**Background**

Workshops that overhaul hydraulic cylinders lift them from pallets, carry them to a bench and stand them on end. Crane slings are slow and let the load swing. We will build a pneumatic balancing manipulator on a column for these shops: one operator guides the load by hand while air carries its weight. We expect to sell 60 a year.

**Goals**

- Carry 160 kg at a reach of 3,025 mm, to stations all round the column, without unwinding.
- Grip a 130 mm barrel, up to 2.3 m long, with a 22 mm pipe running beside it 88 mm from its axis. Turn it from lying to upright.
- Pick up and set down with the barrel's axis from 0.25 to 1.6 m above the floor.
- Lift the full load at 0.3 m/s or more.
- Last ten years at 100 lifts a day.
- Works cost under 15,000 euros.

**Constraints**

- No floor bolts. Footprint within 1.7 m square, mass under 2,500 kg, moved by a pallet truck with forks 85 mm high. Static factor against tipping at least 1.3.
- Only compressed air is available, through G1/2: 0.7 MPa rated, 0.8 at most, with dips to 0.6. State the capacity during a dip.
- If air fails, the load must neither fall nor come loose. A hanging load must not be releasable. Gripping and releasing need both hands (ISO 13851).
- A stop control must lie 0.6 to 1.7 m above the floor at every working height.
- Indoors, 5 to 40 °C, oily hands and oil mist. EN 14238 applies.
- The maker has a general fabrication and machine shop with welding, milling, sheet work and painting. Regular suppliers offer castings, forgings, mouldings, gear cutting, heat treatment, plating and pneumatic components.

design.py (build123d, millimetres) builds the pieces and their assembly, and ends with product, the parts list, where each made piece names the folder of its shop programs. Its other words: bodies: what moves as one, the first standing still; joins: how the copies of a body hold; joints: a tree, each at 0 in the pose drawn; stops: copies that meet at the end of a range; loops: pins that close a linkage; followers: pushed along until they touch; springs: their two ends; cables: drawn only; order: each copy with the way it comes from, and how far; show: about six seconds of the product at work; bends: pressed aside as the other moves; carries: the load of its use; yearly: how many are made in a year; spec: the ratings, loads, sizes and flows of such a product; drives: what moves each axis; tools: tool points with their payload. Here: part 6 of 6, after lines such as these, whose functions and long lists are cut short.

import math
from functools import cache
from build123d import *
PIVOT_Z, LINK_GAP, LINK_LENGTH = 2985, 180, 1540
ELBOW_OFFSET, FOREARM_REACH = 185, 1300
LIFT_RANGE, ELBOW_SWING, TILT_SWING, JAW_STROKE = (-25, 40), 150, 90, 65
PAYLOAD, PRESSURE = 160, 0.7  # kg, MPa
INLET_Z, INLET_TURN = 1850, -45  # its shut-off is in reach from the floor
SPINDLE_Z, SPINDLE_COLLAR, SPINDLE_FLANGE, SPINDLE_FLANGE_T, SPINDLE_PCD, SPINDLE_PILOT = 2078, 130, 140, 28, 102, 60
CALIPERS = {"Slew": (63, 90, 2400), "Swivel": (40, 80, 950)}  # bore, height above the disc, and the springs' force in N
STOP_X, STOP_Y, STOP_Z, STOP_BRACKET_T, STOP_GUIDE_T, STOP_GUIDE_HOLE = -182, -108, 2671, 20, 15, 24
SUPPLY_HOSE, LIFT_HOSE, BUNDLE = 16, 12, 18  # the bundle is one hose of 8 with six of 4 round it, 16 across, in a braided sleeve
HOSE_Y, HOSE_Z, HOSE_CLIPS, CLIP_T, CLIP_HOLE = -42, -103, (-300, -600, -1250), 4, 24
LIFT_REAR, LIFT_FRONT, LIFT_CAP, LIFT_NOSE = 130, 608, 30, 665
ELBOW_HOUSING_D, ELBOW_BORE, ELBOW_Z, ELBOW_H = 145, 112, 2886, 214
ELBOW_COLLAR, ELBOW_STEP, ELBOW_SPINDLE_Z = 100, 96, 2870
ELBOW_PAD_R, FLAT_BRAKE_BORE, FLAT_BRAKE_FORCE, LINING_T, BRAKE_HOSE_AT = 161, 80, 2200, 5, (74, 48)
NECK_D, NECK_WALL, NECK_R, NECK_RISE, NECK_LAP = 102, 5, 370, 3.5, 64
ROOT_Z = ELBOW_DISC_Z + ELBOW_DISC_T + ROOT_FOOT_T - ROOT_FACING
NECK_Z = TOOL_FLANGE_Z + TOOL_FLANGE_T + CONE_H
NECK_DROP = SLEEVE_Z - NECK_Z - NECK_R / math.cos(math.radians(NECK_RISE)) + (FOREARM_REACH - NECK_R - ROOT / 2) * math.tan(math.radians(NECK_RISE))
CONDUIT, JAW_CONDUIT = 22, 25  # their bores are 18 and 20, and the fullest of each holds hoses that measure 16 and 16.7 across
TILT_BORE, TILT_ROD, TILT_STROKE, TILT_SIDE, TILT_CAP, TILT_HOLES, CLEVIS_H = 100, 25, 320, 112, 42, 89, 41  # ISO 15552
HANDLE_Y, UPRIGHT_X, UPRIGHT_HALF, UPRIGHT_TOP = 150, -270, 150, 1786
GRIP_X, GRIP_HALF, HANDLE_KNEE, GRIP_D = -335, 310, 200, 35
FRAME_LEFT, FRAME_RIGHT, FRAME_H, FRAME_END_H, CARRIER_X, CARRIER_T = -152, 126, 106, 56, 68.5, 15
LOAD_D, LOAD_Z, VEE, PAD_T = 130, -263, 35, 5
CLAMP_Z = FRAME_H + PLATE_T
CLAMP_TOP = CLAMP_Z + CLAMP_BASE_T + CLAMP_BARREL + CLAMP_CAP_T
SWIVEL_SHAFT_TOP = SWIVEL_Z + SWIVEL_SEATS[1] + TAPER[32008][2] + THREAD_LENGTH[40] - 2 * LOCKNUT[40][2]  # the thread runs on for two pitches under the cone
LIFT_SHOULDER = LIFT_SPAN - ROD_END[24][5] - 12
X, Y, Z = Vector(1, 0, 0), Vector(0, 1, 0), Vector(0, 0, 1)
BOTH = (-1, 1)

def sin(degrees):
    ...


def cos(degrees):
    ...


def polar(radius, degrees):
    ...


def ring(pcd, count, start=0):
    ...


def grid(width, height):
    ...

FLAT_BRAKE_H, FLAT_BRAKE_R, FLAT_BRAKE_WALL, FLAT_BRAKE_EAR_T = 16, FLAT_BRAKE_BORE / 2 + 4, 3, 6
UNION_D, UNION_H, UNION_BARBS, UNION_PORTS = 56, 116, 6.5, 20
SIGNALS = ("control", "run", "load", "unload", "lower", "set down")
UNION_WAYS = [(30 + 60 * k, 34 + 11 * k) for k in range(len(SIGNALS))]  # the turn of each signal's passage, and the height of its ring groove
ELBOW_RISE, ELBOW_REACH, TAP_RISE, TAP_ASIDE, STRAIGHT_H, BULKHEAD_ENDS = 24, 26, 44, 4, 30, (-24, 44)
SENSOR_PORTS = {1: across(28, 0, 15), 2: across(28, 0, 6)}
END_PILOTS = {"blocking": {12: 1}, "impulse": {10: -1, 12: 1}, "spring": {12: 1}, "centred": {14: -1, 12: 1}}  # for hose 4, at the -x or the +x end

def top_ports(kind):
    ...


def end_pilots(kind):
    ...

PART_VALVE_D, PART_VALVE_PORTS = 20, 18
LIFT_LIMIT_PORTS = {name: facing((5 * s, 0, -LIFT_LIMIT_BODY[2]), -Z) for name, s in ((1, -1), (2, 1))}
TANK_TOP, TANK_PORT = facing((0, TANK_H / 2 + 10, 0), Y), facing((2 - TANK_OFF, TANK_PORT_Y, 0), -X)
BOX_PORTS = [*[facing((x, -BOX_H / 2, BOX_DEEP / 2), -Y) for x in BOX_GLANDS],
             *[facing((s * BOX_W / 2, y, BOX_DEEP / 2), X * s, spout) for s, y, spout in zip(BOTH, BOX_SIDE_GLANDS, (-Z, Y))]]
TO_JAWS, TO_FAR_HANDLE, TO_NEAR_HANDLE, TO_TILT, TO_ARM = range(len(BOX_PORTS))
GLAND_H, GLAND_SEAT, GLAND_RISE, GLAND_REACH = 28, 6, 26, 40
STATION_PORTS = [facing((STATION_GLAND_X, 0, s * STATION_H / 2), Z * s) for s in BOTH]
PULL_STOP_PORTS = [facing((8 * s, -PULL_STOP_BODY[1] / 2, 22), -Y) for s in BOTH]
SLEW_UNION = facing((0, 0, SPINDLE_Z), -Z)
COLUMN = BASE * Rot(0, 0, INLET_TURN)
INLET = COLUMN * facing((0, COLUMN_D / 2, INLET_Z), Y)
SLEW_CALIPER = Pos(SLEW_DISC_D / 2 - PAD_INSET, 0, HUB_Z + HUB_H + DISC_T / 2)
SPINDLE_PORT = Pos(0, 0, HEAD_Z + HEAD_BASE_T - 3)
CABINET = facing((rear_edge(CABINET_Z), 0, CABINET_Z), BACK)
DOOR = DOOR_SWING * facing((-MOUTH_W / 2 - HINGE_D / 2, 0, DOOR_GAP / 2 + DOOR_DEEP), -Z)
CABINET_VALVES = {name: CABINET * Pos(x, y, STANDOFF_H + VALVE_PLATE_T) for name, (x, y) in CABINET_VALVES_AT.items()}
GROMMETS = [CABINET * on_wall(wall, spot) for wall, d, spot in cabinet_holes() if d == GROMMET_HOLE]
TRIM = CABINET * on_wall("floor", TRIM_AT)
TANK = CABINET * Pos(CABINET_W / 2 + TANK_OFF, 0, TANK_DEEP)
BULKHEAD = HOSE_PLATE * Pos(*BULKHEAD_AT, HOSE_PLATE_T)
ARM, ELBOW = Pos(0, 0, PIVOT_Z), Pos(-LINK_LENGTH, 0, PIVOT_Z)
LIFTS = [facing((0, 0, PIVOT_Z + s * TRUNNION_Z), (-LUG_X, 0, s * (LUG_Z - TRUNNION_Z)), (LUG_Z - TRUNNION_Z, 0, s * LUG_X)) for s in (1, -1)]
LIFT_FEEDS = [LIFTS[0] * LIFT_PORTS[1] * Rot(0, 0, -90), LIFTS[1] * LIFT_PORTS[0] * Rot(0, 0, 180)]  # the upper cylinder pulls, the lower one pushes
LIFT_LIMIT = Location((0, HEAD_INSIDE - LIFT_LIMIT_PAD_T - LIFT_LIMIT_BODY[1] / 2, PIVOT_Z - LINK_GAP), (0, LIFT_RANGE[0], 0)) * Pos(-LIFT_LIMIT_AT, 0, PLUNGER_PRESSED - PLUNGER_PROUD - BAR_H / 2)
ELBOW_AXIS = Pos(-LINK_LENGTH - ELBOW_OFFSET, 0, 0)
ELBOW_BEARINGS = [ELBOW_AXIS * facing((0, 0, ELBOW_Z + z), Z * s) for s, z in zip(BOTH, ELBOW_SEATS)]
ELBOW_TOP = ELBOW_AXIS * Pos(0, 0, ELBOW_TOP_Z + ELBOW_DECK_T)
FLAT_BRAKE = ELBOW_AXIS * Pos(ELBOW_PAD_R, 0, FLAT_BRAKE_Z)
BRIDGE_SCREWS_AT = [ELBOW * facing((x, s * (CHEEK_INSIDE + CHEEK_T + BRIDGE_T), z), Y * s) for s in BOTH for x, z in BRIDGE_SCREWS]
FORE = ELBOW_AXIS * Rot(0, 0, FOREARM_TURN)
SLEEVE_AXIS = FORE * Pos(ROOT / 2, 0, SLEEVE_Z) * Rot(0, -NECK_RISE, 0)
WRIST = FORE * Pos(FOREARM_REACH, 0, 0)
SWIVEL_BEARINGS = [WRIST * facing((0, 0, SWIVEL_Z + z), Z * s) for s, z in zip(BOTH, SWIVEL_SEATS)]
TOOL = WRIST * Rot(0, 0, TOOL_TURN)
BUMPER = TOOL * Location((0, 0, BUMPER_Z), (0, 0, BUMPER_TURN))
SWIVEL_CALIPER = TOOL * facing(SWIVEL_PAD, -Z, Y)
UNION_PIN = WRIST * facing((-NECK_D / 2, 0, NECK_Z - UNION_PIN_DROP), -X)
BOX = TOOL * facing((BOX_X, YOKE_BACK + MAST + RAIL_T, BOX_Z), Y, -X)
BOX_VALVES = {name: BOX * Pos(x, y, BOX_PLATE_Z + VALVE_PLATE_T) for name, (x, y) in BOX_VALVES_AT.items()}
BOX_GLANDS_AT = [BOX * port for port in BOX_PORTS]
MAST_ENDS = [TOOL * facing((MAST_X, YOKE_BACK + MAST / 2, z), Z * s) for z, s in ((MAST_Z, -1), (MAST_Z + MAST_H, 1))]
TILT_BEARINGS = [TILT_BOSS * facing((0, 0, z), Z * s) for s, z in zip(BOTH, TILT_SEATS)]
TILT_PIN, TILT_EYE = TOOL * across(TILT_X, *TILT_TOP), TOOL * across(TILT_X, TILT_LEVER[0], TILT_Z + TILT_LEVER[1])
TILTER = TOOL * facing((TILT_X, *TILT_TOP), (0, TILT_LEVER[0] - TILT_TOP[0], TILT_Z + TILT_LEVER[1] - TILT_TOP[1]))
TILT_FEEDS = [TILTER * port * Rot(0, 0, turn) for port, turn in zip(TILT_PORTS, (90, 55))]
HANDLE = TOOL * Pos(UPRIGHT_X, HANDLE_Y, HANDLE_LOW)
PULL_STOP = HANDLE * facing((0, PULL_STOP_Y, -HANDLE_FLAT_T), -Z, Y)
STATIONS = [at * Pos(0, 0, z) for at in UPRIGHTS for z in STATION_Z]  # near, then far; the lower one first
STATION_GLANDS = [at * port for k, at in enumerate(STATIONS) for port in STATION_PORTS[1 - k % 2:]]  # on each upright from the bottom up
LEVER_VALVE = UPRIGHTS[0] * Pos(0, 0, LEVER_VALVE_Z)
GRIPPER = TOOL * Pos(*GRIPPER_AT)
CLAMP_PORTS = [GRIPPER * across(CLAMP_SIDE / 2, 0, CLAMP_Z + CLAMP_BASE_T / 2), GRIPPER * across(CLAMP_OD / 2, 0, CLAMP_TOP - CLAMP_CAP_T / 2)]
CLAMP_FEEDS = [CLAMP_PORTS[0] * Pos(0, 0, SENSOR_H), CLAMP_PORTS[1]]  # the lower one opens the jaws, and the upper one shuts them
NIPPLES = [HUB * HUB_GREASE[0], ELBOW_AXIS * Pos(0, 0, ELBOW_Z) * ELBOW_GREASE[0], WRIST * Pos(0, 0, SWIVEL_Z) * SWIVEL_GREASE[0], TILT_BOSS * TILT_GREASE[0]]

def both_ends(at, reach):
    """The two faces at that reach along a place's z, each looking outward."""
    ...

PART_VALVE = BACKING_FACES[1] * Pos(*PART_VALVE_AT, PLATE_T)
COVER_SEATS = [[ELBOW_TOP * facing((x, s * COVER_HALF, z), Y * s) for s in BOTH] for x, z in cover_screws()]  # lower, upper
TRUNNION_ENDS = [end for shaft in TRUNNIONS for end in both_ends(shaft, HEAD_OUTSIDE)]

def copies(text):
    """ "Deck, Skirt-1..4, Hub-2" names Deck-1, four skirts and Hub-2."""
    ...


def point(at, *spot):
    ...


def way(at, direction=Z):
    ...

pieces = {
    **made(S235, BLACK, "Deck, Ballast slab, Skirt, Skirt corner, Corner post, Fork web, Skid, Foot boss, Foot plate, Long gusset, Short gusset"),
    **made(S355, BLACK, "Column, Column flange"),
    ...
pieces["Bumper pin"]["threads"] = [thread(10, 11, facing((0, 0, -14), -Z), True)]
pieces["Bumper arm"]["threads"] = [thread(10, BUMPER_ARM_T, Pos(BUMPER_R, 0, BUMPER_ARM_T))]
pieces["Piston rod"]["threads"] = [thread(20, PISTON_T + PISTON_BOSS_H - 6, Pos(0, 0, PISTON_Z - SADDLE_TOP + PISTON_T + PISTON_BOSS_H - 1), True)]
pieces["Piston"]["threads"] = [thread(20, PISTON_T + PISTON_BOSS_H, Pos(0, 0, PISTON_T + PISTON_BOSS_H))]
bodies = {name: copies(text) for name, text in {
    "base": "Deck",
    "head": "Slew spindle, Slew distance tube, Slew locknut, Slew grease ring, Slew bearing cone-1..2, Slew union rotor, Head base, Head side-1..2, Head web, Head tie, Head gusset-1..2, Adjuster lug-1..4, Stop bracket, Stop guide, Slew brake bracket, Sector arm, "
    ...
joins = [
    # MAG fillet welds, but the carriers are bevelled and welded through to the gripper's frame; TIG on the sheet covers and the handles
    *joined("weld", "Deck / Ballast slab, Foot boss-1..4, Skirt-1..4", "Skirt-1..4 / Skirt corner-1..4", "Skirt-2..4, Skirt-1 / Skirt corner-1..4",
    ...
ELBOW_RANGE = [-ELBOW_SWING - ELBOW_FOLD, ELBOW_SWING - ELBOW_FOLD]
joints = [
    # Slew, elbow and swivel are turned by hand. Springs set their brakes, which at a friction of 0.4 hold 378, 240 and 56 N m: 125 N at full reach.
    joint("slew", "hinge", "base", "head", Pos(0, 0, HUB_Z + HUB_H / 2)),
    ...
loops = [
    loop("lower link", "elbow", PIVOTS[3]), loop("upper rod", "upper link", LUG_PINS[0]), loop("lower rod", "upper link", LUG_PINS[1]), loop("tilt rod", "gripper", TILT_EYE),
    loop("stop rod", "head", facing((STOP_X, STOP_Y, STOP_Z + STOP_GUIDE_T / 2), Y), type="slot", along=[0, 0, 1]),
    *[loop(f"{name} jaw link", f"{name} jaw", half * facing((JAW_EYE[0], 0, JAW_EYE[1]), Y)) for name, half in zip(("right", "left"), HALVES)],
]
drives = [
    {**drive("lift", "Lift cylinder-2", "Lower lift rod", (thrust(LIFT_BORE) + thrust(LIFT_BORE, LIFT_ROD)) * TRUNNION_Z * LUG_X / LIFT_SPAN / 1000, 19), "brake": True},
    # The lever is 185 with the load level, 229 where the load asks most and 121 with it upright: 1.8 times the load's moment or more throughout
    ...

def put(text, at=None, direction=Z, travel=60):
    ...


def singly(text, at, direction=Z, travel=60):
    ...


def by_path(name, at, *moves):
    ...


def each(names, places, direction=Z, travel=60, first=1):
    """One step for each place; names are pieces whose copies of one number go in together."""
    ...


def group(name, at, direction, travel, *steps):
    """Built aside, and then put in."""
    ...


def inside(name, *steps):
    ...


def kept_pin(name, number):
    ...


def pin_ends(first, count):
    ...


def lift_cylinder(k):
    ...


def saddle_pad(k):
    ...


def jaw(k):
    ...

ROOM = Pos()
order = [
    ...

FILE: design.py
    *lift_cylinder(1), *by_path("@lift cylinder 1", ROOM, (-21, 0, 0), (0, 0, 250)), *lift_cylinder(2), *by_path("@lift cylinder 2", ROOM, (0, 0, -150), (-400, 0, 0)),
    *put("Trunnion-1..2", ROOM, Y, 280), *each("Trunnion bearing outer, Trunnion bearing inner", TRUNNION_ENDS), *each("Bearing retainer", TRUNNION_ENDS),
    *[step for name in ("Retainer washer", "Retainer screw") for step in put(f"{name}-1..4, {name}-9..12", ROOM, -Y) + put(f"{name}-5..8, {name}-13..16", ROOM, Y)], *each("Trunnion set screw", LIFTS, -Z, 20),
    *put("Hose plate spacer-1..2", ROOM), *group("hose plate", ROOM, Z, 60, put("Hose plate"), put("Bulkhead fitting", ROOM), put("Bulkhead nut", ROOM, -Z, 25)), *put("Hose plate screw-1..2", ROOM),
    *put("Lug pin-1..2", ROOM, Y, 70), *pin_ends(9, 4),
    *inside("stop rod", put("Stop rod"), put("Stop nut-1", ROOM), put("Stop rod end, Stop rod end ball", ROOM)),
    {**put("@stop rod", ROOM, (0, -sin(1), cos(1)), 250)[0], "turn": {"at": [STOP_X, STOP_Y, STOP_Z], "axis": [1, 0, 0], "angle": 1}},
    *put("Stop rod screw", ROOM, -Y), *put("Stop buffer", ROOM, -Z), *put("Stop washer", ROOM, -Z), *put("Stop nut-2", ROOM, -Z), *put("Stop nut-3", ROOM, -Z),
    *group("cabinet", CABINET, Z, 60, put("Cabinet"), put("Long lip-1..2", CABINET), put("Short lip-1..2", CABINET), put("Hinge pin half-1..2", CABINET, X), each("Grommet", GROMMETS, Z, 15),
           put("Lock strike", CABINET), put("Standoff-1..4", CABINET, -Z, 20),
           group("cabinet plate", CABINET, Z, 200, put("Cabinet plate"), put("Filter regulator, Relay valve, Pilot valve-1, Spring valve-1, Threshold valve-1..3, Logic valve-1, Bleed valve, Blocking valve, Supply manifold, Balance regulator-1..2", CABINET),
                 put("Cabinet valve screw-1..26", CABINET, -Z, 20)), put("Cabinet plate screw-1..4", CABINET, Z, 200),
           put("Trim valve", TRIM, -Z, 30), put("Trim valve nut", TRIM, Z, 30), put("Trim knob", TRIM), group("tank", CABINET, X, 60, put("Air tank"), put("Tank fitting", CABINET, -X, 20)), put("Tank screw-1..2", CABINET, -X, 20),
           put("Relief valve", CABINET, Y)),
    *put("Cabinet screw-1..4", CABINET, Z, 200),
    *group("door", CABINET, Y, 25, put("Door"), put("Hinge socket half-1..2", DOOR, X), put("Door lock, Lock spindle", DOOR, -Z), put("Door lock nut", DOOR),
           put("Lock cam", DOOR), put("Lock cam screw", DOOR)),
    *group("elbow", ROOM, -X, 220, put("Elbow housing"), put("Elbow lower deck", ROOM, -Z), put("Elbow upper deck", ROOM), put("Elbow stop post-1..2", ROOM), put("Elbow web", ROOM, X, 130), put("Cheek-1", ROOM, -Y), put("Cheek-2", ROOM, Y),
           each("Elbow bearing cup", ELBOW_BEARINGS), put("Elbow bearing cone-2", ROOM), put("Elbow seal", ROOM), put("Grease nipple-2", NIPPLES[1], Z, 15)),
    *put("Elbow pin-1..2", ROOM, Y, 230), *pin_ends(5, 4),
    *group("forearm", ROOM, Z, 280, put("Elbow spindle"), put("Root foot", ROOM), put("Root post", ROOM), put("Root cap", ROOM), put("Forearm sleeve", SLEEVE_AXIS, X),
           group("gooseneck", SLEEVE_AXIS, X, 120, put("Gooseneck"), put("Neck nose", SLEEVE_AXIS, -X), put("Neck cone", ROOM, -Z), put("Tool flange", ROOM, -Z)),
           group("elbow disc", ROOM, -Z, 280, put("Elbow disc"), put("Elbow stop screw", ROOM, -Z), put("Elbow stop nut", ROOM)), put("Elbow disc screw-1..4", ROOM, -Z, 30)),
    *put("Elbow distance tube", ROOM, -Z, 200), *put("Elbow bearing cone-1", ROOM, -Z, 50), *put("Elbow grease ring", ROOM, -Z, 30), *put("Elbow locknut", ROOM, -Z, 30),
    *put("Elbow brake shim", ROOM, X, 80), *put("Elbow brake, Elbow brake piston", ROOM, X, 100), *put("Elbow brake screw-1..2", ROOM),
    *group("brake bridge", ROOM, X, 80, put("Brake bridge"), put("Bridge lining", ROOM, -Z, 90)), *each("Bridge washer", BRIDGE_SCREWS_AT), *each("Bridge screw", BRIDGE_SCREWS_AT),
    *group("elbow cover", ROOM, -X, 330, put("Elbow cover"), put("Cover floor", ROOM, -Z)), *each("Cover screw", COVER_SEATS[1]), *each("Cover spacer", COVER_SEATS[0]), *each("Cover spacer screw", COVER_SEATS[0]),
    *group("swivel", ROOM, -Z, 140, put("Swivel housing"), put("Stop ring", ROOM, -Z, 80), put("Stop ring screw", WRIST, X, 20), each("Tool bearing cup", SWIVEL_BEARINGS), put("Tool bearing cone-1", ROOM, -Z),
           put("Tool seal-1", ROOM, -Z), put("Swivel disc", ROOM, -Z), put("Swivel disc screw-1..4", ROOM, -Z), put("Swivel shaft", ROOM, -Z, 200), put("Swivel distance tube", ROOM, Z, 140),
           put("Tool bearing cone-2", ROOM), put("Tool locknut-1", ROOM), put("Tool union rotor, Tool union body", ROOM)),
    *singly("Swivel screw-1..6", ROOM), *singly("Swivel nut-1..6", ROOM, -Z, 25), *put("Union screw", UNION_PIN, Z, 30), *put("Grease nipple-3", NIPPLES[2], Z, 15),
    *group("bumper", ROOM, -Z, 100, put("Bumper arm"), put("Bumper pin", ROOM), put("Bumper sleeve", ROOM, Z, 100)), *put("Bumper set screw", BUMPER, -X, 20),
    *group("yoke", ROOM, -Z, 260, put("Yoke plate"), put("Yoke stub", ROOM), put("Yoke ear-1..2", ROOM, -Z), put("Swivel brake bracket", ROOM), put("Box mast", TOOL, Y), put("Box rail-1..2", TOOL, Y),
           each("Mast plug", MAST_ENDS, Z, 20)),
    *put("Stub screw-1..2", TOOL, -X, 25), *put("Stub screw-3..4", TOOL, X, 25), *by_path("Swivel caliper carrier, Swivel caliper, Swivel caliper piston", TOOL, (-25, 0, 0), (0, 100, 0)), *put("Caliper screw-3..4", TOOL, X, 35),
    *singly("Levelling nut-1..2", TOOL, Z, 20), *singly("Levelling bolt-1..2", ROOM),
    *group("valve box", TOOL, Y, 60, put("Valve box"), group("valve plate", BOX, Z, 120, put("Valve plate"), put("Logic valve-2..5, Shuttle valve-1..3, Tilt valve, Grip valve, Two-hand block-1..2, Tool manifold, Run manifold", BOX),
                                                             put("Box valve screw-1..26", BOX, -Z, 20)),
           put("Valve plate screw-1..4", BOX, Z, 100), put("Jaw conduit gland, Conduit gland-1..2", BOX, -Y, 20), each("Elbow gland", BOX_GLANDS_AT[TO_TILT:], Z, 20),
           put("Valve box lid", BOX), put("Lid screw-1..4", BOX)),
    *put("Box screw-1..4", BOX, -Z, 25),
    *group("post", ROOM, -Z, 110, put("Cross beam"), put("Tool post", ROOM, -Z), put("Tilt boss", ROOM, -Z), put("Tilt lug", TOOL, -Y), put("Handle arm, Stay pad", TOOL, -X), put("Handle seat", TOOL, Y),
           each("Tilt lug bush", both_ends(TILT_PIN, 0), Z, 20), each("Tool bearing cup", TILT_BEARINGS, first=3), put("Tool bearing cone-4", TOOL, X), put("Tool seal-2", TOOL, X), put("Grease nipple-4", NIPPLES[3], Z, 15)),
    *kept_pin("Yoke pin", 1),
    *group("gripper", TOOL, X, 130, put("Tilt shaft"), put("Tilt lever", TOOL, -X, 130), put("Carrier-1", TOOL, X, 200), put("Carrier-2", TOOL, X), put("Frame side-2", TOOL, -Y), put("Frame end-1..2", TOOL, -Y),
           put("Frame side-1", TOOL, -Y), put("Frame top", ROOM),
           group("clamp base", ROOM, Z, 60, put("Clamp base"), put("Rod bush", ROOM), put("Rod seal", ROOM, -Z), put("O-ring-1", ROOM)),
           group("piston", ROOM, Z, 300, put("Piston rod"), put("Piston", ROOM), put("O-ring-3", ROOM), [{"put": ["Guide strip-1"], "in_place": "wound"}]), put("Clamp barrel", ROOM, Z, 100),
           group("clamp cap", ROOM, Z, 60, put("Clamp cap"), put("O-ring-2", ROOM, -Z)), put("Clamp lid", ROOM), put("Tie rod-1..4", ROOM, Z, 240), put("Dome nut-1..4", ROOM),
           *[by_path(f"Tie rod nut-{k}", TOOL, (0, 0, -17), (0, 10 * y, 0), (100 * x, 0, 0)) for k, (x, y) in enumerate(grid(2, 2), 1)],
           put("Grip sensor", TOOL, X), put("Clamp throttle-1..2", TOOL, X),
           group("saddle", ROOM, -Z, 80, put("Saddle block"), put("Saddle cheek-1", TOOL, -Y), put("Saddle cheek-2", TOOL, Y), put("Saddle foot-1..2", ROOM, -Z), put("Saddle rib-1, Saddle rib-4", TOOL, -Y, 100),
                 put("Saddle rib-2..3", TOOL, Y, 100), saddle_pad(1), saddle_pad(2), put("Part valve", PART_VALVE, Z, 20)),
           put("Saddle nut", ROOM, -Z, 150), jaw(1), jaw(2)),
    *put("Tilt distance tube", TOOL, -X, 70), *put("Tool bearing cone-3", TOOL, -X, 40), *put("Tool locknut-2", TOOL, -X, 30), *put("Tilt cap", TOOL, -X), *put("Tilt cap screw-1..3", TOOL, -X, 20),
    *group("tilt cylinder", TOOL, -Y, 150, put("Tilt cylinder, Tilt rod"), put("Clevis", TILTER, -Z), put("Clevis screw-1..4", TILTER, -Z), put("Tilt throttle-1..2", TILTER, Y), put("Limit stud-1..2", TILTER),
           put("Limit nut-1..2", TILTER, Z, 90), put("Limit nut-3..4", TILTER), put("Limit plate", TILTER, Z, 400), put("Limit nut-5..6", TILTER), put("Tilt rod nut", TILTER), put("Tilt rod end, Tilt rod end ball", TILTER)),
    *put("Clevis pin", TOOL, X, 90), *put("Clevis circlip", TOOL, -X, 15), *put("Tilt eye washer", TOOL, -Y), *put("Tilt eye bolt", TOOL, X, 75), *put("Tilt eye nut", TOOL, -X, 35),
    *put("Tube clamp half-1..2", TOOL, -Y),
    *inside("handle", put("Hand bar"), put("Handle upright-1..2", TOOL, X), put("Handle brace", TOOL, X), put("Handle stay", ROOM, -Z, 300), put("Stay foot", TOOL, X), put("Grip-1..2", ROOM, -Z, 900), put("Tube insert-1..4", ROOM, -Z),
           put("Tube plug-1..2", ROOM), put("Handle flat", ROOM, -Z), put("Handle flat screw-1..4", ROOM, -Z)),
    *by_path("@handle", TOOL, (0, -20, 0), (-200, 0, 0)),
    *put("Tube clamp half-3..4", TOOL, -Y), *put("Handle cover", TOOL, -Y), *put("Handle screw-1..4", TOOL, -Y), *put("Stay screw-1..4", TOOL, -X, 25),
    *each("Button station, Button station foot", STATIONS[:2], -X), *each("Stop station, Stop station foot, Stop button", STATIONS[2:], -X), *put("Lever valve", TOOL, -X), *put("Pull stop", ROOM, -Z), *put("Pull stop screw-1..2", ROOM),
    {"put": copies("Strap-1..10"), "in_place": "tied"}, *each("Conduit gland", STATION_GLANDS, Z, 20, 3),
    *put("Workpiece", TOOL, -Y, 1250),
]

# Air is the only supply: up to 0.8 MPa at the G1/2 inlet on the column, 200 Nl a cycle; there is no electric part.
# The empty tool balances at 0.40 MPa and the rated load at 0.65, so that it needs the rated supply of 0.7; 0.6 carries 110 kg, and 0.5 carries 50.
# Supply, hose 16: lockable shut-off at the inlet, slew union, spindle bore, service unit. That has three outlets:
#   "lift", filtered only and behind a non-return valve, feeds the relay; "tool", limited to 0.7, feeds the valve box and the guard;
#   "store", limited to 0.7 and behind a non-return valve, fills the air tank, which feeds nothing but the two regulators and the guard's pilot.
#   The guard passes control air while the tank is 0.02 over the load's pressure. The regulators bleed 5 Nl/min, so the tank rides out a dip in the supply for 15 s; a whole lift takes 5.
# Balance: the no-load regulator and the load regulator, which is locked at the load's pressure, feed the selector. That is pulsed either way, so a broken signal hose changes nothing.
#   It pilots the relay through the trim valve, so that the pressure changes gently, and through the dump valve, which "unload" turns straight to no-load.
#   The relay fills the upper cylinder's rod side and the lower one's piston side through the blocking valve, two hoses of 12 and a hose-break valve in each port.
#   Full speed takes 1400 Nl/min, and with the rated load 0.75 at the inlet; 0.7 lifts that at about 14 degrees a second. The exhaust is throttled to 2000, so that only a burst hose trips those valves.
# Run: control air passes the upper and the lower stop button and the pull-cord stop, which latch and also serve to park, to the buttons "free" and to the run valve. "Free" pilots that, and "run" then holds it against its spring.
#   So a stop, a lost hose or a failed supply drops it, and only "free" sets it again. "Run" frees the three brakes, opens the blocking valve, and feeds the lever valve and the buttons "close" and "open".
#   Both near stations have "close" and "open", and both far ones "free" and a stop; a lower button feeds the exhaust port of the upper one, so either works.
#   One stop button stays between 0.6 and 1.7 m up to +28 degrees of lift, and above that the pull-cord stop's knob does. There is always a stop button level with the buttons in use.
# Close: "close" with "free" under the other hand pilots the spring-centred grip valve. Let go or stopped, it centres, and the check valves stop the jaws where they are.
#   Once they have stalled, the grip sensor signals "shut": that keeps the closing air on through the hold valve, even after a stop, and with "close" still pressed it gives "load".
#   If the air fails, the check valves keep the grip.
# Open: "open" with "free" gives "lower". That shuts the blocking valve and bleeds the lift cylinders into the no-load line at 280 Nl/min, so that a hanging load sinks at 0.1 m/s,
#   at its own pressure, and is balanced again when a hand lets go. Only a load that is borne lets the pressure fall. "Lower" returns as "set down" while that is over 0.35 and under 0.43,
#   so a lost hose gives none; and the limit valve takes "lower" away before the arm reaches its lower end, so the cylinders' cushions never stand for a support.
#   "Lower" and "set down" together pass the interlock, drop the hold, open the jaws while both hands stay, and give "unload". The part valve in the saddle gives "unload" too, when the jaws are empty.
# Tilt: the lever valve pilots the tilt valve; let go, both centre and vent, and the check valves, each piloted from the other port's hose, hold the cylinder. The jaws have the same check valves.
# The supply and the six signals pass between the links and through elbow spindle, forearm and tool union to the valve box, each in its own place.
BLUE, BOOT = "#2f6fc4 plastic", 30
BUNDLE_CORES = {"supply": (0, 0), **{name: polar(6, turn) for name, (turn, _) in zip(SIGNALS, UNION_WAYS)}}
CORES = {TO_ARM: BUNDLE_CORES,
         TO_JAWS: {"close": (-4, 0), "open": (4, 0), "part": (-2, 6), "empty": (2, 6), "shut": (0, -6)},
         TO_TILT: {"upright": (-4, 0), "level": (4, 0), "run": (0, 6)},
         TO_NEAR_HANDLE: dict(zip(("run", "close", "open", "upright", "level"), ring(8, 5))),
         TO_FAR_HANDLE: dict(zip(("control", "not stopped", "free"), ring(8, 3)))}


def via(body, at, spot, direction):
    return [body, point(at, *spot), way(at, direction)]


def hose(d, *through, finish="black rubber"):
    return {"d": d, "finish": finish, "through": list(through)}


def back(points):
    """The same way, run from its other end."""
    return [[body, spot, [-v for v in direction]] for body, spot, direction in points[::-1]]


def mouth(body, at, sense=1):
    """A port along that place's z; sense is 1 for a hose that leaves it."""
    return via(body, at, (0, 0, 0), Z * sense)


def spout(body, at, sense=-1):
    return via(body, at, (ELBOW_REACH, 0, ELBOW_RISE), X * sense)


def tap(body, at, side, sense=1):
    """A port in the head of a valve elbow."""
    return via(body, at, (0, side * TAP_ASIDE, TAP_RISE), Z * sense)


def ports(body, at, kind):
    """By name, the way of a hose that leaves each port of a valve: straight up, or out of its end and then up."""
    return {**{name: [mouth(body, at * port)] for name, port in top_ports(kind).items()},
            **{name: [mouth(body, at * port), via(body, at, port.position + X * 16 * END_PILOTS[kind][name] + Z * 20, Z)] for name, port in end_pilots(kind).items()}}


def cabinet_ports(name, kind):
    return ports("head", CABINET_VALVES[name], kind)


def box_ports(name, kind):
    return ports("tool", BOX_VALVES[name], kind)


def box_cores(k):
    """By name, the way of each hose that comes in through a gland of the valve box, and turns toward its lid."""
    return {name: [via("tool", BOX_GLANDS_AT[k], (x, y, 0), -Z), via("tool", BOX, (BOX_PORTS[k] * Pos(x, y, -36)).position + Z * 28, Z)] for name, (x, y) in CORES[k].items()}


def arch(d, case, level, first, second):
    """Inside a case, up to that level and over the valves; each end is given as it leaves its port."""
    up, bend = Vector(way(case)), 4 * d + 14
    a, b = (spot + up * (level - (spot - case.position).dot(up)) for spot in (Vector(first[-1][1]), Vector(second[-1][1])))
    run = (b - a).normalized()
    tops = [a + run * bend, b - run * bend] if (b - a).length > 3 * bend else [(a + b) / 2]
    return hose(d, *first, *[via(first[0][0], ROOM, top, run) for top in tops], *back(second), finish=BLUE)


def in_cabinet(d, first, second, level=110):
    return arch(d, CABINET, level, first, second)


def in_box(d, first, second):
    return arch(d, BOX, 100, first, second)


def boot(end, length=25):
    """Shrunk on the end of a conduit, where its hoses part."""
    body, spot, direction = end
    return hose(BOOT, via(body, ROOM, Vector(spot) - Vector(direction) * length, direction), end)


def seat(at, sense=1):
    """The end of a conduit in its gland."""
    return [via("tool", at, (0, 0, z), Z * sense) for z in (GLAND_SEAT, GLAND_H)[::sense]]


def elbow_seat(at):
    return [via("tool", at, (x, 0, GLAND_RISE), X) for x in (GLAND_RISE - 8, GLAND_REACH)]


def cabinet_hoses():
    service, store, relay, blocking = cabinet_ports("filter", "filter"), cabinet_ports("manifold", "store manifold"), cabinet_ports("relay", "relay"), cabinet_ports("blocking", "blocking")
    no_load, load = (cabinet_ports(name, "regulator") for name in ("no-load", "load"))
    selector, dump, bleed = cabinet_ports("selector", "impulse"), cabinet_ports("dump", "spring"), cabinet_ports("bleed", "bleed")
    guard, over, under, cut_off = (cabinet_ports(name, "logic") for name in ("guard", "over", "under", "cut-off"))
    tool = {name: [via("head", GROMMETS[0], (x, y, z), -Z) for z in (-15, -45)] for name, (x, y) in BUNDLE_CORES.items()}
    trim_in, trim_out = ([via("head", TRIM, (5 * side, 0, z), -Z) for z in (-36, -50)] for side in BOTH)
    limit = {name: [mouth("head", LIFT_LIMIT * port), via("head", ROOM, (8, 88, 2660 + 3 * s), X), via("head", ROOM, (56, 99 + 3 * s, 2715), Z), via("head", ROOM, (56, 99 + 3 * s, 2870), Z),
                    *[via("head", GROMMETS[3], (2.5 * s, 8, z), -Z) for z in (4, -60)]] for (name, port), s in zip(LIFT_LIMIT_PORTS.items(), BOTH)}
    return [
        # supply
        hose(SUPPLY_HOSE, spout("head", SPINDLE_PORT, 1), via("head", ROOM, (105, 0, 2467), (1, 0, 0.45)), via("head", GROMMETS[1], (-2, 0, 0), -Z), via("head", CABINET, (-60, -110, 142), (-0.8, 1, 0)), *back(service[1])),
        in_cabinet(SUPPLY_HOSE, service["lift"], relay[1], 145), in_cabinet(8, service["tool"], tool["supply"], 125), in_cabinet(8, service["store"], store[1], 118),
        hose(8, *store["tank"], via("head", CABINET, (-50, -20, 135), (1, -1, 0)), via("head", CABINET, (30, -125, 115), (1, -0.3, -0.4)), via("head", TANK * TANK_PORT, (0, 0, STRAIGHT_H), -Z), finish=BLUE),
        in_cabinet(4, store["guard"], guard[12], 75), in_cabinet(4, service["tool"], guard[1]), in_cabinet(4, guard[2], tool["control"], 80),
        # balance
        in_cabinet(8, store["no-load"], no_load[1]), in_cabinet(8, store["load"], load[1]), in_cabinet(8, no_load[2], selector[3]), in_cabinet(8, load[2], selector[1]),
        in_cabinet(8, selector[2], trim_in, 130), in_cabinet(8, trim_out, dump[3], 150), in_cabinet(8, no_load[2], dump[1], 120), in_cabinet(8, dump[2], relay[12]),
        in_cabinet(4, tool["load"], selector[12]), in_cabinet(4, tool["unload"], selector[10], 100), in_cabinet(4, selector[10], dump[12], 100),
        # lift
        in_cabinet(SUPPLY_HOSE, relay[2], blocking[1], 135),
        hose(LIFT_HOSE, *blocking["upper"], via("head", CABINET, (-30, 92, 140), (-0.85, 1, 0)), via("head", GROMMETS[2], (0, 0, -60), Z), via("head", GROMMETS[2], (0, 0, -4), Z),
             via("head", ROOM, (43, -101, 2962), Z), via("head", ROOM, (42, -100, 3060), Z), via("head", BULKHEAD, (0, 0, -130), Z), via("head", BULKHEAD, (0, 0, BULKHEAD_ENDS[0]), Z)),
        hose(LIFT_HOSE, *blocking["lower"], via("head", CABINET, (87, 90, 130), Y), via("head", GROMMETS[3], (0, 0, -60), Z), via("head", GROMMETS[3], (0, 0, -4), Z),
             via("head", ROOM, (43, 101, 2880), -Z), via("head", ROOM, (43, 100, 2660), -Z), via("head", ROOM, (-45, 88, 2570), -X), spout("lower cylinder", LIFT_FEEDS[1])),
        # run
        in_cabinet(4, tool["run"], cut_off[3], 80), in_cabinet(4, cut_off[2], blocking[12]),
        hose(4, *cut_off[3], via("head", CABINET, (-40, 0, 112), -Y), via("head", GROMMETS[1], (8.5, 0, 0), Z), via("head", SLEW_CALIPER, (0, 0, CALIPERS["Slew"][1]), -Z)),
        # lower, and set down
        in_cabinet(4, tool["lower"], limit[1], 95), in_cabinet(4, limit[2], cut_off[12], 100), in_cabinet(4, cut_off[12], bleed[12], 80), in_cabinet(4, bleed[12], over[1], 90),
        in_cabinet(8, blocking["upper"], bleed[1], 95), in_cabinet(8, bleed[2], dump[1]),
        in_cabinet(4, blocking["lower"], under[12]), in_cabinet(4, under[12], over[12], 80), in_cabinet(4, over[2], under[3], 72), in_cabinet(4, under[2], tool["set down"], 80),
    ]


def box_hoses():
    arm, jaws, tilter, near, far = (box_cores(k) for k in (TO_ARM, TO_JAWS, TO_TILT, TO_NEAR_HANDLE, TO_FAR_HANDLE))
    supply, run_line = box_ports("supply", "tool manifold"), box_ports("run line", "signal manifold")
    grip, tilt = (box_ports(name, "centred") for name in ("grip", "tilt"))
    closing, opening = (box_ports(name, "two-hand") for name in ("close", "open"))
    run, interlock, hold, load = (box_ports(name, "logic") for name in ("run", "interlock", "hold", "load"))
    close_or_hold, free_or_run, open_or_empty = (box_ports(name, "shuttle") for name in ("close or hold", "free or run", "open or empty"))
    power = [(arm["supply"], supply[1]), (supply["grip"], grip[1]), (supply["tilt"], tilt[1]), (grip[4], jaws["close"]), (grip[2], jaws["open"]), (tilt[4], tilter["upright"]), (tilt[2], tilter["level"])]
    signals = [
        # run
        (arm["control"], far["control"]), (far["not stopped"], run[1]), (far["free"], free_or_run["a"]), (free_or_run[2], run[12]), (run[2], run_line[1]),
        (run_line["self"], free_or_run["b"]), (run_line["arm"], arm["run"]), (run_line["handle"], near["run"]), (run_line["brake"], tilter["run"]),
        # both hands
        (near["close"], closing["a"]), (near["open"], opening["a"]), (free_or_run["a"], closing["b"]), (closing["b"], opening["b"]),
        # close, hold and load
        (closing[2], close_or_hold["a"]), (close_or_hold[2], grip[14]), (jaws["shut"], hold[3]), (hold[2], close_or_hold["b"]),
        (closing[2], load[1]), (hold[3], load[12]), (load[2], arm["load"]),
        # lower, open and unload
        (opening[2], arm["lower"]), (opening[2], interlock[1]), (arm["set down"], interlock[12]), (interlock[2], hold[12]), (hold[12], grip[12]),
        (interlock[2], open_or_empty["a"]), (supply["part"], jaws["part"]), (jaws["empty"], open_or_empty["b"]), (open_or_empty[2], arm["unload"]),
        # tilt
        (near["upright"], tilt[14]), (near["level"], tilt[12]),
    ]
    return [in_box(d, *ends) for d, pairs in ((8, power), (4, signals)) for ends in pairs]


PILOT_RUN = [(26, 118, 66, X), (64, 52, 120, Z), (64, 52, 420, Z), (26, 118, 474, -X)]  # along the tilt cylinder's side
ELBOW_BRANCH = via("elbow", ELBOW, (0, -25, HOSE_Z - 10), (-1, 0.1, -0.1))  # a tee in the bundle takes "run" to the elbow's brake
LEVER_BRANCH, TILT_BRANCH, JAW_BRANCH = via("tool", LEVER_VALVE, (-42, 0, 95), -Z), via("tool", TOOL, (-20, -85, 1948), -X), via("tool", TOOL, (-50, 52, 1180), -Z)
UNION_TOP, UNDER_YOKE = SWIVEL_SHAFT_TOP + UNION_H, via("tool", TOOL, (-46, 14, 1960), (-1, 0.25, 0))
cables = [
    hose(SUPPLY_HOSE, via("base", INLET, (0, 0, -32), -Z), via("base", COLUMN, (0, 26, INLET_Z - 52), -Z), via("base", COLUMN, (0, 52, 1600), -Z), via("base", COLUMN, (0, 0, 1548), -Y),
         via("base", COLUMN, (0, -52, 1600), Z), via("base", ROOM, (0, 0, SPINDLE_Z - 72), Z), finish=BLUE),  # the loop lets the hub be lifted out, and the hose keeps the union's body from turning
    *cabinet_hoses(),
    hose(LIFT_HOSE, via("head", BULKHEAD, (0, 0, BULKHEAD_ENDS[1]), Z), via("head", BULKHEAD, (0, 0, BULKHEAD_ENDS[1] + 26), Z), via("head", ROOM, (-112, -80, 3488), (-1, 0.3, 0)),
         via("upper cylinder", LIFTS[0], (150, 0, 215), (-1, 0, 0.7)), via("upper cylinder", LIFTS[0], (105, 0, 330), Z), spout("upper cylinder", LIFT_FEEDS[0])),
    hose(20, *[via("head", BULKHEAD, (0, 0, BULKHEAD_ENDS[1] + z), Z) for z in (0, 26)]),  # its cuff
    hose(BUNDLE, via("head", GROMMETS[0], (0, 0, -15), Z), via("head", GROMMETS[0], (0, 0, 5), Z),
         via("head", ROOM, (-20, HOSE_Y, PIVOT_Z + HOSE_Z - 6), -X), *[via("upper link", ARM, (x, HOSE_Y, HOSE_Z), -X) for x in HOSE_CLIPS],
         ELBOW_BRANCH, via("elbow", ELBOW_AXIS, (55, 0, 2815), -X), via("elbow", ELBOW_AXIS, (0, 0, ELBOW_SPINDLE_Z), Z),
         via("forearm", FORE, (0, 0, ROOT_Z + 6), Z), via("forearm", SLEEVE_AXIS, (14, 0, 0), X), via("forearm", SLEEVE_AXIS, (FOREARM_REACH - NECK_R - 78, 0, 0), X),
         via("forearm", WRIST, (NECK_R * (cos(45) - 1), 0, NECK_Z + NECK_DROP + NECK_R * sin(45)), (1, 0, -1)), via("forearm", WRIST, (0, 0, NECK_Z + NECK_DROP), -Z),
         via("forearm", WRIST, (0, 0, UNION_TOP + 60), -Z)),
    *[hose(d, via("forearm", WRIST, (*core, UNION_TOP + 60), -Z), via("forearm", WRIST, (*polar(radius, turn), UNION_TOP), -Z), finish=BLUE)
      for core, (d, radius, turn) in zip(BUNDLE_CORES.values(), [(8, 0, 0), *[(4, UNION_PORTS, turn) for turn, _ in UNION_WAYS]])],
    hose(4, ELBOW_BRANCH, via("elbow", ELBOW_AXIS, (105, 15, 2852), (-1, 1, 0)), via("elbow", ELBOW_AXIS, (*BRAKE_HOSE_AT, ELBOW_Z), Z), via("elbow", ELBOW_TOP, (*BRAKE_HOSE_AT, -4), Z),
         via("elbow", ELBOW_TOP, (86, 26, 13), (0.7, -1.2, 0)), via("elbow", FLAT_BRAKE, (-FLAT_BRAKE_R, 0, 8), X)),  # its slack under the cover lets the brake be drawn out before it is unplugged
    hose(BUNDLE, via("tool", TOOL, (0, 0, SWIVEL_SHAFT_TOP - 23), -Z), via("tool", TOOL, (1.8, -0.5, 2008), -Z), UNDER_YOKE),
    hose(CONDUIT, UNDER_YOKE, via("tool", TOOL, (-105, 26, 1964), (-1, 0.25, 0.1)), via("tool", TOOL, (-180, 105, 2030), (-0.25, 1, 0.25)), *back(elbow_seat(BOX_GLANDS_AT[TO_ARM]))),
    *box_hoses(),
    hose(CONDUIT, *seat(BOX_GLANDS_AT[TO_NEAR_HANDLE]), via("tool", TOOL, (-125, 130, 1715), (-1, -0.6, 0)), via("tool", TOOL, (-200, 72, 1775), (-0.7, -0.6, 0.8)), via("tool", TOOL, (-272, 14, 1820), (-1, -0.5, 0)),
         via("tool", TOOL, (-326, -8, 1755), -Z), *seat(STATION_GLANDS[2], -1)),

    hose(CONDUIT, *seat(BOX_GLANDS_AT[TO_FAR_HANDLE]), via("tool", TOOL, (-90, 215, 1675), (-1, 0.4, 0)), via("tool", TOOL, (-190, 258, 1760), (-0.7, 0.3, 1)), via("tool", TOOL, (-266, 290, 1822), (-1, 0.3, 0)),
         via("tool", TOOL, (-326, 300, 1755), -Z), *seat(STATION_GLANDS[5], -1)),
    hose(CONDUIT, *seat(STATION_GLANDS[4]), *seat(STATION_GLANDS[3], -1)),
    *[hose(4, via("tool", STATIONS[2] * STATION_PORTS[0], (0, -4 * s, -12), Z), via("tool", HANDLE, (-48, 132 + 5 * s, 10), (0.1, -0.4, -1)), mouth("tool", PULL_STOP * port, -1))
      for port, s in zip(PULL_STOP_PORTS, BOTH)],  # control air to the pull-cord stop and back, through the lower far station's free hole
    hose(CONDUIT, *seat(STATION_GLANDS[1]), LEVER_BRANCH), boot(LEVER_BRANCH),
    hose(10, LEVER_BRANCH, via("tool", LEVER_VALVE, (0, -36, 45), (1, 0, -0.9)), via("tool", LEVER_VALVE, (30, -30, -10), -Z),
         via("tool", LEVER_VALVE, (-12, -30, -56), (-1, 0.3, -0.3)), *seat(STATION_GLANDS[0], -1)),  # run, close and open
    hose(10, LEVER_BRANCH, via("tool", LEVER_VALVE, (-41, 0, 42), -Z)),  # run, upright and level
    hose(CONDUIT, *elbow_seat(BOX_GLANDS_AT[TO_TILT]), via("tool", TOOL, (155, 0, 1952), (-0.3, -1, -0.2)),
         via("tool", TOOL, (70, -80, 1944), (-1, -0.2, 0)), TILT_BRANCH), boot(TILT_BRANCH),
    hose(8, TILT_BRANCH, via("tool", TOOL, (-52, -140, 1915), (0, -1, -0.8)), via("tilt cylinder", TILTER, (0, TILT_SIDE / 2 + ELBOW_RISE, 10), Z), spout("tilt cylinder", TILT_FEEDS[0])),
    hose(8, TILT_BRANCH, via("tool", TOOL, (-45, -125, 1915), (0.2, -1, -1)), via("tilt cylinder", TILTER, (62, 62, 70), Z), via("tilt cylinder", TILTER, (58, 66, 370), Z), spout("tilt cylinder", TILT_FEEDS[1])),
    hose(8, TILT_BRANCH, via("tool", TOOL, (-76, -72, 1990), (-0.3, 0.5, 1)), via("tool", TOOL, (-66, -10, 2035), (0.4, 1, 0.2)), via("tool", TOOL, (-48, 60, 2025), (0.2, 1, -0.5))),  # "run" to the swivel's caliper, in a sleeve
    hose(4, via("tool", TOOL, (-48, 60, 2025), (0.2, 1, -0.5)), via("tool", TOOL, (-22, 80, 2008), X), via("tool", SWIVEL_CALIPER, (0, 0, CALIPERS["Swivel"][1]), -Z)),
    hose(JAW_CONDUIT, *seat(BOX_GLANDS_AT[TO_JAWS]), via("tool", TOOL, (10, 120, 1690), (-1, -1, -0.8)), via("tool", TOOL, (-50, 52, 1550), -Z), JAW_BRANCH), boot(JAW_BRANCH),
    *[hose(8, JAW_BRANCH, via("tool", TOOL, (20, 20 + 12 * k, 1085), X), via("gripper", GRIPPER, (-CARRIER_X, 175 + 12 * k, 130), (1, -0.5, 0.3)), via("gripper", GRIPPER, (40, 125 + 12 * k, 135), (1, -0.2, 0)),
           via("gripper", GRIPPER, (150, 105, 150 + 45 * k), (0.2, -0.6, 0.5 * k)), spout("gripper", CLAMP_FEEDS[k])) for k in (0, 1)],
    *[hose(4, tap("tilt cylinder", TILT_FEEDS[0], side), *[via("tilt cylinder", TILTER, (x, y + 2 * side, z), run) for x, y, z, run in PILOT_RUN],
           tap("tilt cylinder", TILT_FEEDS[1], side, -1)) for side in BOTH],  # from each check valve's tap to the other's pilot
    *[hose(4, tap("gripper", CLAMP_FEEDS[0], side), via("gripper", GRIPPER, (176, 0, (CLAMP_Z + CLAMP_TOP) / 2 + 10 * side), Z), tap("gripper", CLAMP_FEEDS[1], -side, -1)) for side in BOTH],
    hose(4, tap("gripper", CLAMP_FEEDS[1], 1), via("gripper", GRIPPER, (158, 30, 245), (0, 0.6, -1)), via("gripper", GRIPPER, (112, 62, 165), (-0.3, 0, -1)),
         mouth("gripper", CLAMP_PORTS[0] * SENSOR_PORTS[1], -1)),  # the closing air, from its tap to the grip sensor
    hose(4, JAW_BRANCH, via("tool", TOOL, (20, 12, 1085), X), via("gripper", GRIPPER, (-CARRIER_X, 166, 130), (1, -0.5, 0.3)), via("gripper", GRIPPER, (40, 116, 135), (1, -0.1, 0)),
         via("gripper", GRIPPER, (104, 85, 130), (0.1, -1, 0)), mouth("gripper", CLAMP_PORTS[0] * SENSOR_PORTS[2], -1)),  # "shut"
    hose(10, JAW_BRANCH, via("tool", TOOL, (20, 4, 1085), (1, -0.3, 0)), via("gripper", GRIPPER, (-112, 135, -10), (0, -0.6, -1)), via("saddle", GRIPPER, (-100, 90, -150), -Z),
         via("saddle", GRIPPER, (-97, 35, -209), -Y), via("saddle", PART_VALVE, (PART_VALVE_D / 2, 0, PART_VALVE_PORTS), -X)),  # the part valve's supply, and "empty"
]

product = {
    "name": "Column-mounted pneumatic balancing manipulator with tilting jaw gripper",
    "yearly": 60,
    "pieces": pieces,
    "bodies": bodies,
    "joins": joins,
    "joints": joints,
    "loops": loops,
    "followers": [{"joint": "limit plunger", "between": ["Lift limit plunger-1", "Link bar-2"], "toward": -1}],
    "stops": [{"joint": "elbow", "at": end, "between": ["Elbow stop screw-1", f"Elbow stop post-{k}"]} for end, k in zip(ELBOW_RANGE, (2, 1))]
             + [{"joint": "tilt", "at": TILT_SWING, "between": ["Tilt rod nut-1", "Limit plate-1"]}, {"joint": "lift", "at": LIFT_RANGE[1], "between": ["Stop buffer-1", "Stop guide-1"]}],
    "bends": [["Stop buffer-1", "Stop guide-1"]],
    "springs": [{"copy": f"Bellows-{k + 1}", "from": [f"{name} rod", point(LIFTS[k], 0, 0, LIFT_SHOULDER)], "to": [f"{name} cylinder", point(LIFTS[k], 0, 0, LIFT_NOSE - 15)]}
                for k, name in enumerate(("upper", "lower"))],
    "drives": drives,
    "tools": [{"on": "Frame top-1", "at": point(GRIPPER, 0, 0, LOAD_Z), "payload_kg": PAYLOAD}],
    "cables": cables,
    "order": order,
    "show": [
        {"move": {"lift": -10}, "seconds": 0.8},
        {"move": {"jaws": JAW_STROKE}, "seconds": 0.5},
        {"move": {"jaws": 0}, "seconds": 0.5},
        {"move": {"lift": 28, "elbow": -40}, "seconds": 1.4},
        {"move": {"slew": 70, "swivel": 60, "tilt": TILT_SWING}, "seconds": 1.8},
        {"move": {"lift": 0}, "seconds": 0.8},
        {"move": {"slew": 0, "elbow": 0, "swivel": 0, "tilt": 0}, "seconds": 1.6},
    ],
    # At full reach the rated load and the arm tip with 850 kg m about the feet, against 1315 that hold; the locked load regulator lets it lift no more.
    "carries": [{"on": ["Shoe-1", "Shoe-2"], "newtons": round(PAYLOAD * 9.81)}],  # the whole rated load: the workpiece in the jaws is 130 kg of it
    "spec": {
        "grams": 2070000,
        "mates": [["Column-1", "G1/2"]],
        "loads": [{"in": "Clamp barrel-1", "bar": 8}, {"on": "Hand bar-1", "newtons": 400, "way": way(TOOL, X), "at": point(TOOL, GRIP_X, HANDLE_Y - GRIP_HALF, 1200)}],
        "flows": [{"of": "air", "bar": 7, "in": point(SLEW_UNION, 0, 0, 68), "out": point(SPINDLE_PORT, ELBOW_REACH - 4, 0, ELBOW_RISE), "bore": 8}],
    },
}
